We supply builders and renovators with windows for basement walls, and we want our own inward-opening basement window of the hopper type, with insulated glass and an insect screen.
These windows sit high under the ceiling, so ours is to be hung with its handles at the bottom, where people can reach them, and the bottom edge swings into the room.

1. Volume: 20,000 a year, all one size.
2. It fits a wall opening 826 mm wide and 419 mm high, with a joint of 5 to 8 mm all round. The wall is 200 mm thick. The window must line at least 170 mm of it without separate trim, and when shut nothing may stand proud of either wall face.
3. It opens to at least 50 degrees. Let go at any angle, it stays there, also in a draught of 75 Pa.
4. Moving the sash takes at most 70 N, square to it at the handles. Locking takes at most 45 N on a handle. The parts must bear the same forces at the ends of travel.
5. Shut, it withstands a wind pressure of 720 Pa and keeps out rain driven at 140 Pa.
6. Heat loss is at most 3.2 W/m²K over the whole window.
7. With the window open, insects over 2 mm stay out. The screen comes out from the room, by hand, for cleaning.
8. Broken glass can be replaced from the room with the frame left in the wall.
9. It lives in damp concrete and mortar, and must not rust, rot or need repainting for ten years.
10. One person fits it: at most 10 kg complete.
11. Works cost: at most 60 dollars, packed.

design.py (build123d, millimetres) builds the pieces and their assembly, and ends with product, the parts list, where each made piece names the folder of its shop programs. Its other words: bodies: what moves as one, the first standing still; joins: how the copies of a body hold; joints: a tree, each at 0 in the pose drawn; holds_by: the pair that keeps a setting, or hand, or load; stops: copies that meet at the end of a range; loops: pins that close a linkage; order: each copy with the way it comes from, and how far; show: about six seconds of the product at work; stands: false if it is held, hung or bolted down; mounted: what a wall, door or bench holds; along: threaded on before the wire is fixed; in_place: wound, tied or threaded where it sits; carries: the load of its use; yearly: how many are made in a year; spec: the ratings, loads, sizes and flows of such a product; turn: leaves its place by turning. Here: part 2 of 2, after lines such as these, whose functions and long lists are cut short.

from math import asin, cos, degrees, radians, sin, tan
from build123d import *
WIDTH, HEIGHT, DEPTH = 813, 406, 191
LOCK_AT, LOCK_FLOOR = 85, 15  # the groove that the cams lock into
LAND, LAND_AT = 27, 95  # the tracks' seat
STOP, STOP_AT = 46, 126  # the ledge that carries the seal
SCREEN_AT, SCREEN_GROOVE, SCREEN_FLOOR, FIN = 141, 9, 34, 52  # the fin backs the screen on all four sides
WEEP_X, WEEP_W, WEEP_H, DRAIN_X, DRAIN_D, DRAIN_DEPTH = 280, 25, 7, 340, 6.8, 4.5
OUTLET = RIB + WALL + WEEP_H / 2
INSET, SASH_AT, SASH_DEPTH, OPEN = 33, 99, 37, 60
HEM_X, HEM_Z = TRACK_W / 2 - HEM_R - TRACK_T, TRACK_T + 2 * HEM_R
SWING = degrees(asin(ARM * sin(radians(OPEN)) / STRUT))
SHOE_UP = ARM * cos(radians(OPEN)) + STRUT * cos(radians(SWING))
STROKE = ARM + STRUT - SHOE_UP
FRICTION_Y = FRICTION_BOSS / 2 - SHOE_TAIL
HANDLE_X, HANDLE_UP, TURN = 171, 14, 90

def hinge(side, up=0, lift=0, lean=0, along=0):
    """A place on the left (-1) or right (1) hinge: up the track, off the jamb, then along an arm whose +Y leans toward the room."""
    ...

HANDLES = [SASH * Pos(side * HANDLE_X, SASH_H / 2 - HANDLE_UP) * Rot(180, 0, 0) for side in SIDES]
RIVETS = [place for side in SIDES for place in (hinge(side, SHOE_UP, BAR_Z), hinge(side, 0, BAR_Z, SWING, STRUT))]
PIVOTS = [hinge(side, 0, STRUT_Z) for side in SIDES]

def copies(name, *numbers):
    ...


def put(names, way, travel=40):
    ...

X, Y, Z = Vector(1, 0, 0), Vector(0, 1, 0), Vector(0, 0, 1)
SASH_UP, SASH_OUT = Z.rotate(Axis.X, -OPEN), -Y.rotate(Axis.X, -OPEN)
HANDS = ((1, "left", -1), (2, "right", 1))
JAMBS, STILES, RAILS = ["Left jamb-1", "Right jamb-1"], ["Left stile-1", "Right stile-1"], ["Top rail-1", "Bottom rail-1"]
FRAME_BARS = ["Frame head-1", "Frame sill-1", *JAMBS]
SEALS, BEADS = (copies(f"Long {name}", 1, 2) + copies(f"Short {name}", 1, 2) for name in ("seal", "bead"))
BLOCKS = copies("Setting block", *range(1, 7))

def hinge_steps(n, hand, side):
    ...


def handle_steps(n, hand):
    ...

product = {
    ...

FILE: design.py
    "joins": [
        *[[long, short, "weld"] for ring in (FRAME_BARS, RAILS + STILES) for long in ring[:2] for short in ring[2:]],  # on hot plates, flash left off
        *[[cover, "Frame sill-1", "snap"] for cover in copies("Weep cover", 1, 2)],
        *[[seal, bar, "snap"] for seal, bar in zip(SEALS, FRAME_BARS)],
        *[[long, short, "glue"] for long in SEALS[:2] for short in SEALS[2:]],
        *[[bead, bar, "snap"] for bead, bar in zip(BEADS, RAILS + STILES)],
        *[[block, bar, "glue"] for block, bar in zip(BLOCKS, sorted(2 * RAILS, reverse=True) + STILES)],
        *[["Glazing tape-1", other, "glue"] for other in (*RAILS, *STILES, "Pane-1")],
        *[[pane, other, "glue"] for pane in copies("Pane", 1, 2) for other in ("Spacer-1", "Edge sealant-1")],
        *[[f"Rivet-{2 * n - k}", f"Sash bar-{n}", "stake"] for n in (1, 2) for k in (0, 1)],
        *[[f"Pivot rivet-{n}", f"Track-{n}", "stake"] for n in (1, 2)],
        *[[f"Stem screw-{n}", f"Handle-{n}", "glue"] for n in (1, 2)],  # thread locker
        *[[f"{end.title()} key-{n}", f"Screen {bar}", "snap"] for end in ("top", "bottom") for n in (1, 2) for bar in (f"{end} bar-1", f"side bar-{n}")],
        ["Spline-1", "Mesh-1", "press"],  # the spline wedges the mesh against the groove's wall
        *[["Spline-1", bar, "snap"] for bar in ("Screen top bar-1", "Screen bottom bar-1", *copies("Screen side bar", 1, 2))],
        *[[f"Screen bumper-{n}", bar, "glue"] for n in (1, 2) for bar in ("Frame sill-1", JAMBS[n - 1])],
        *[[f"Pull ring-{n}", f"Bottom key-{n}", "stake"] for n in (1, 2)],
    ],
    "joints": [
        {"name": "left shoe", "type": "slide", "on": "frame", "moves": "left shoe", "at": hinge(-1, SHOE_UP, HEM_Z).position, "axis": Z,
         "range": [0, STROKE], "holds_by": ["Friction pad-1", "Track-1"]},
        {"name": "right shoe", "type": "hinge", "on": "sash", "moves": "right shoe", "at": RIVETS[2].position, "axis": X, "range": [-OPEN, 0]},
        {"name": "shut", "type": "hinge", "on": "left shoe", "moves": "sash", "at": RIVETS[0].position, "axis": X, "range": [0, OPEN],
         "holds_by": ["Friction pad-1", "Track-1"]},
        *[{"name": f"{hand} strut", "type": "hinge", "on": "frame", "moves": f"{hand} strut", "at": PIVOTS[n - 1].position, "axis": X,
           "range": [-SWING, 0]} for n, hand, _ in HANDS],
        *[{"name": f"{hand} handle", "type": "hinge", "on": "sash", "moves": f"{hand} handle", "at": HANDLES[n - 1].position, "axis": SASH_OUT,
           "range": [0, TURN], "holds_by": [f"Wave washer-{n}", f"Handle base-{n}"]} for n, hand, _ in HANDS],
    ],
    "loops": [
        {"between": ["frame", "right shoe"], "type": "slot", "along": Z, "at": hinge(1, SHOE_UP + FRICTION_Y, HEM_Z).position, "axis": X},
        *[{"between": ["sash", f"{hand} strut"], "at": RIVETS[2 * n - 1].position, "axis": X} for n, hand, _ in HANDS],
    ],
    "stops": [
        {"joint": "shut", "at": OPEN, "between": ["Bottom rail-1", "Long seal-2"]},
        *[{"joint": "shut", "at": 0, "between": [f"Shoe-{n}", f"Track-{n}"]} for n in (1, 2)],
        *[{"joint": f"{hand} handle", "at": end, "between": [f"Handle-{n}", f"Handle base-{n}"]} for n, hand, _ in HANDS for end in (0, TURN)],
    ],
    "order": [
        {"put": ["Frame sill-1"]}, put(JAMBS[:1], Z - X), put(JAMBS[1:], Z + X), put(["Frame head-1"], Z, 60),
        *[put([seal], -Y) for seal in SEALS], put(copies("Weep cover", 1, 2), Y), put(["Screen bumper-1"], Z + X), put(["Screen bumper-2"], Z - X),
        {"group": "screen", "steps": [
            {"put": ["Screen bottom bar-1"]}, put(["Bottom key-1"], -X), put(["Bottom key-2"], X), put(copies("Screen side bar", 1, 2), Z),
            {"group": "screen top", "steps": [{"put": ["Screen top bar-1"]}, put(["Top key-1"], -X), put(["Top key-2"], X)]},
            put(["@screen top"], Z), put(copies("Pull ring", 1, 2), -Y), put(["Mesh-1"], Y), put(["Spline-1"], Y), put(copies("Screen spring", 1, 2), Z)]},
        # From the room: its top is pushed up into the head against the springs, its foot is swung over the sill's ledge and let down
        {"put": ["@screen"], "turn": {"at": [0, SCREEN_AT, HEIGHT - STOP], "axis": X, "angle": -6}, "path": [[0, -1.5, -14], [0, -160, 0]]},
        *[hinge_steps(*hand) for hand in HANDS],
        *[handle_steps(n, hand) for n, hand, _ in HANDS],
        {"group": "glass unit", "steps": [{"put": ["Pane-1"]}, put(["Spacer-1"], SASH_OUT), put(["Pane-2"], SASH_OUT),
                                          {"put": ["Edge sealant-1"], "in_place": "poured"}]},
        {"group": "glazed sash", "steps": [
            {"put": ["Bottom rail-1"]}, put(STILES[:1], SASH_UP - X), put(STILES[1:], SASH_UP + X), put(["Top rail-1"], SASH_UP, 60),
            put(["Glazing tape-1"], SASH_OUT), put(BLOCKS, SASH_OUT), put(["@glass unit"], SASH_OUT),
            put(["Short bead-1"], X), put(["Short bead-2"], -X), put(["Long bead-1"], -SASH_UP), put(["Long bead-2"], SASH_UP),
            put(["@left lock"], SASH_OUT), put(["@right lock"], SASH_OUT),
            put(copies("Base screw", 1, 2, 3, 4), SASH_OUT),  # the handles are first turned a quarter turn to uncover the holes
            put(["@left hinge"], -X), put(copies("Bar screw", 1, 2, 3), -X), put(["@right hinge"], X), put(copies("Bar screw", 4, 5, 6), X)]},
        put(["@glazed sash"], -Y, 150), put(["Track screw-3"], X), put(["Track screw-6"], -X),
        *[{"put": copies("Track screw", 3 * n - 2, 3 * n - 1), "path": [[-side * 40, 0, 0], [0, -130, -80]]} for n, _, side in HANDS],
    ],
    "show": [
        {"move": {"shut": OPEN}, "seconds": 2},
        {"move": {"left handle": TURN, "right handle": TURN}, "seconds": 1.2},
        {"move": {"left handle": 0, "right handle": 0}, "seconds": 1.2},
        {"move": {"shut": 0}, "seconds": 2},
    ],
    "carries": [{"on": ["Pane-1"], "newtons": 20, "way": SASH_OUT}],  # a wind of 75 Pa; friction holds it from 15 degrees open, not nearer shut
    "spec": {
        "size": [WIDTH, None, HEIGHT], "grams": 9000,
        "flows": [{"of": "water", "bar": 0, "in": [DRAIN_X, (LOCK_AT + LAND_AT) / 2, LOCK_FLOOR - 1], "out": [WEEP_X, DEPTH - 1, OUTLET], "bore": 4}],
        "work": [{"drive": "shut", "by": "hand", "out": "left shoe", "travel": STROKE}],
        "loads": [{"joint": "shut", "newtons": 70}, {"joint": "left handle", "newtons": 45}, {"joint": "right handle", "newtons": 45},
                  {"on": "Pane-1", "newtons": 200, "way": SASH_OUT}],  # a hand, and the design wind pressure of 720 Pa
    },
    "stands": False,
    "mounted": FRAME_BARS,
}
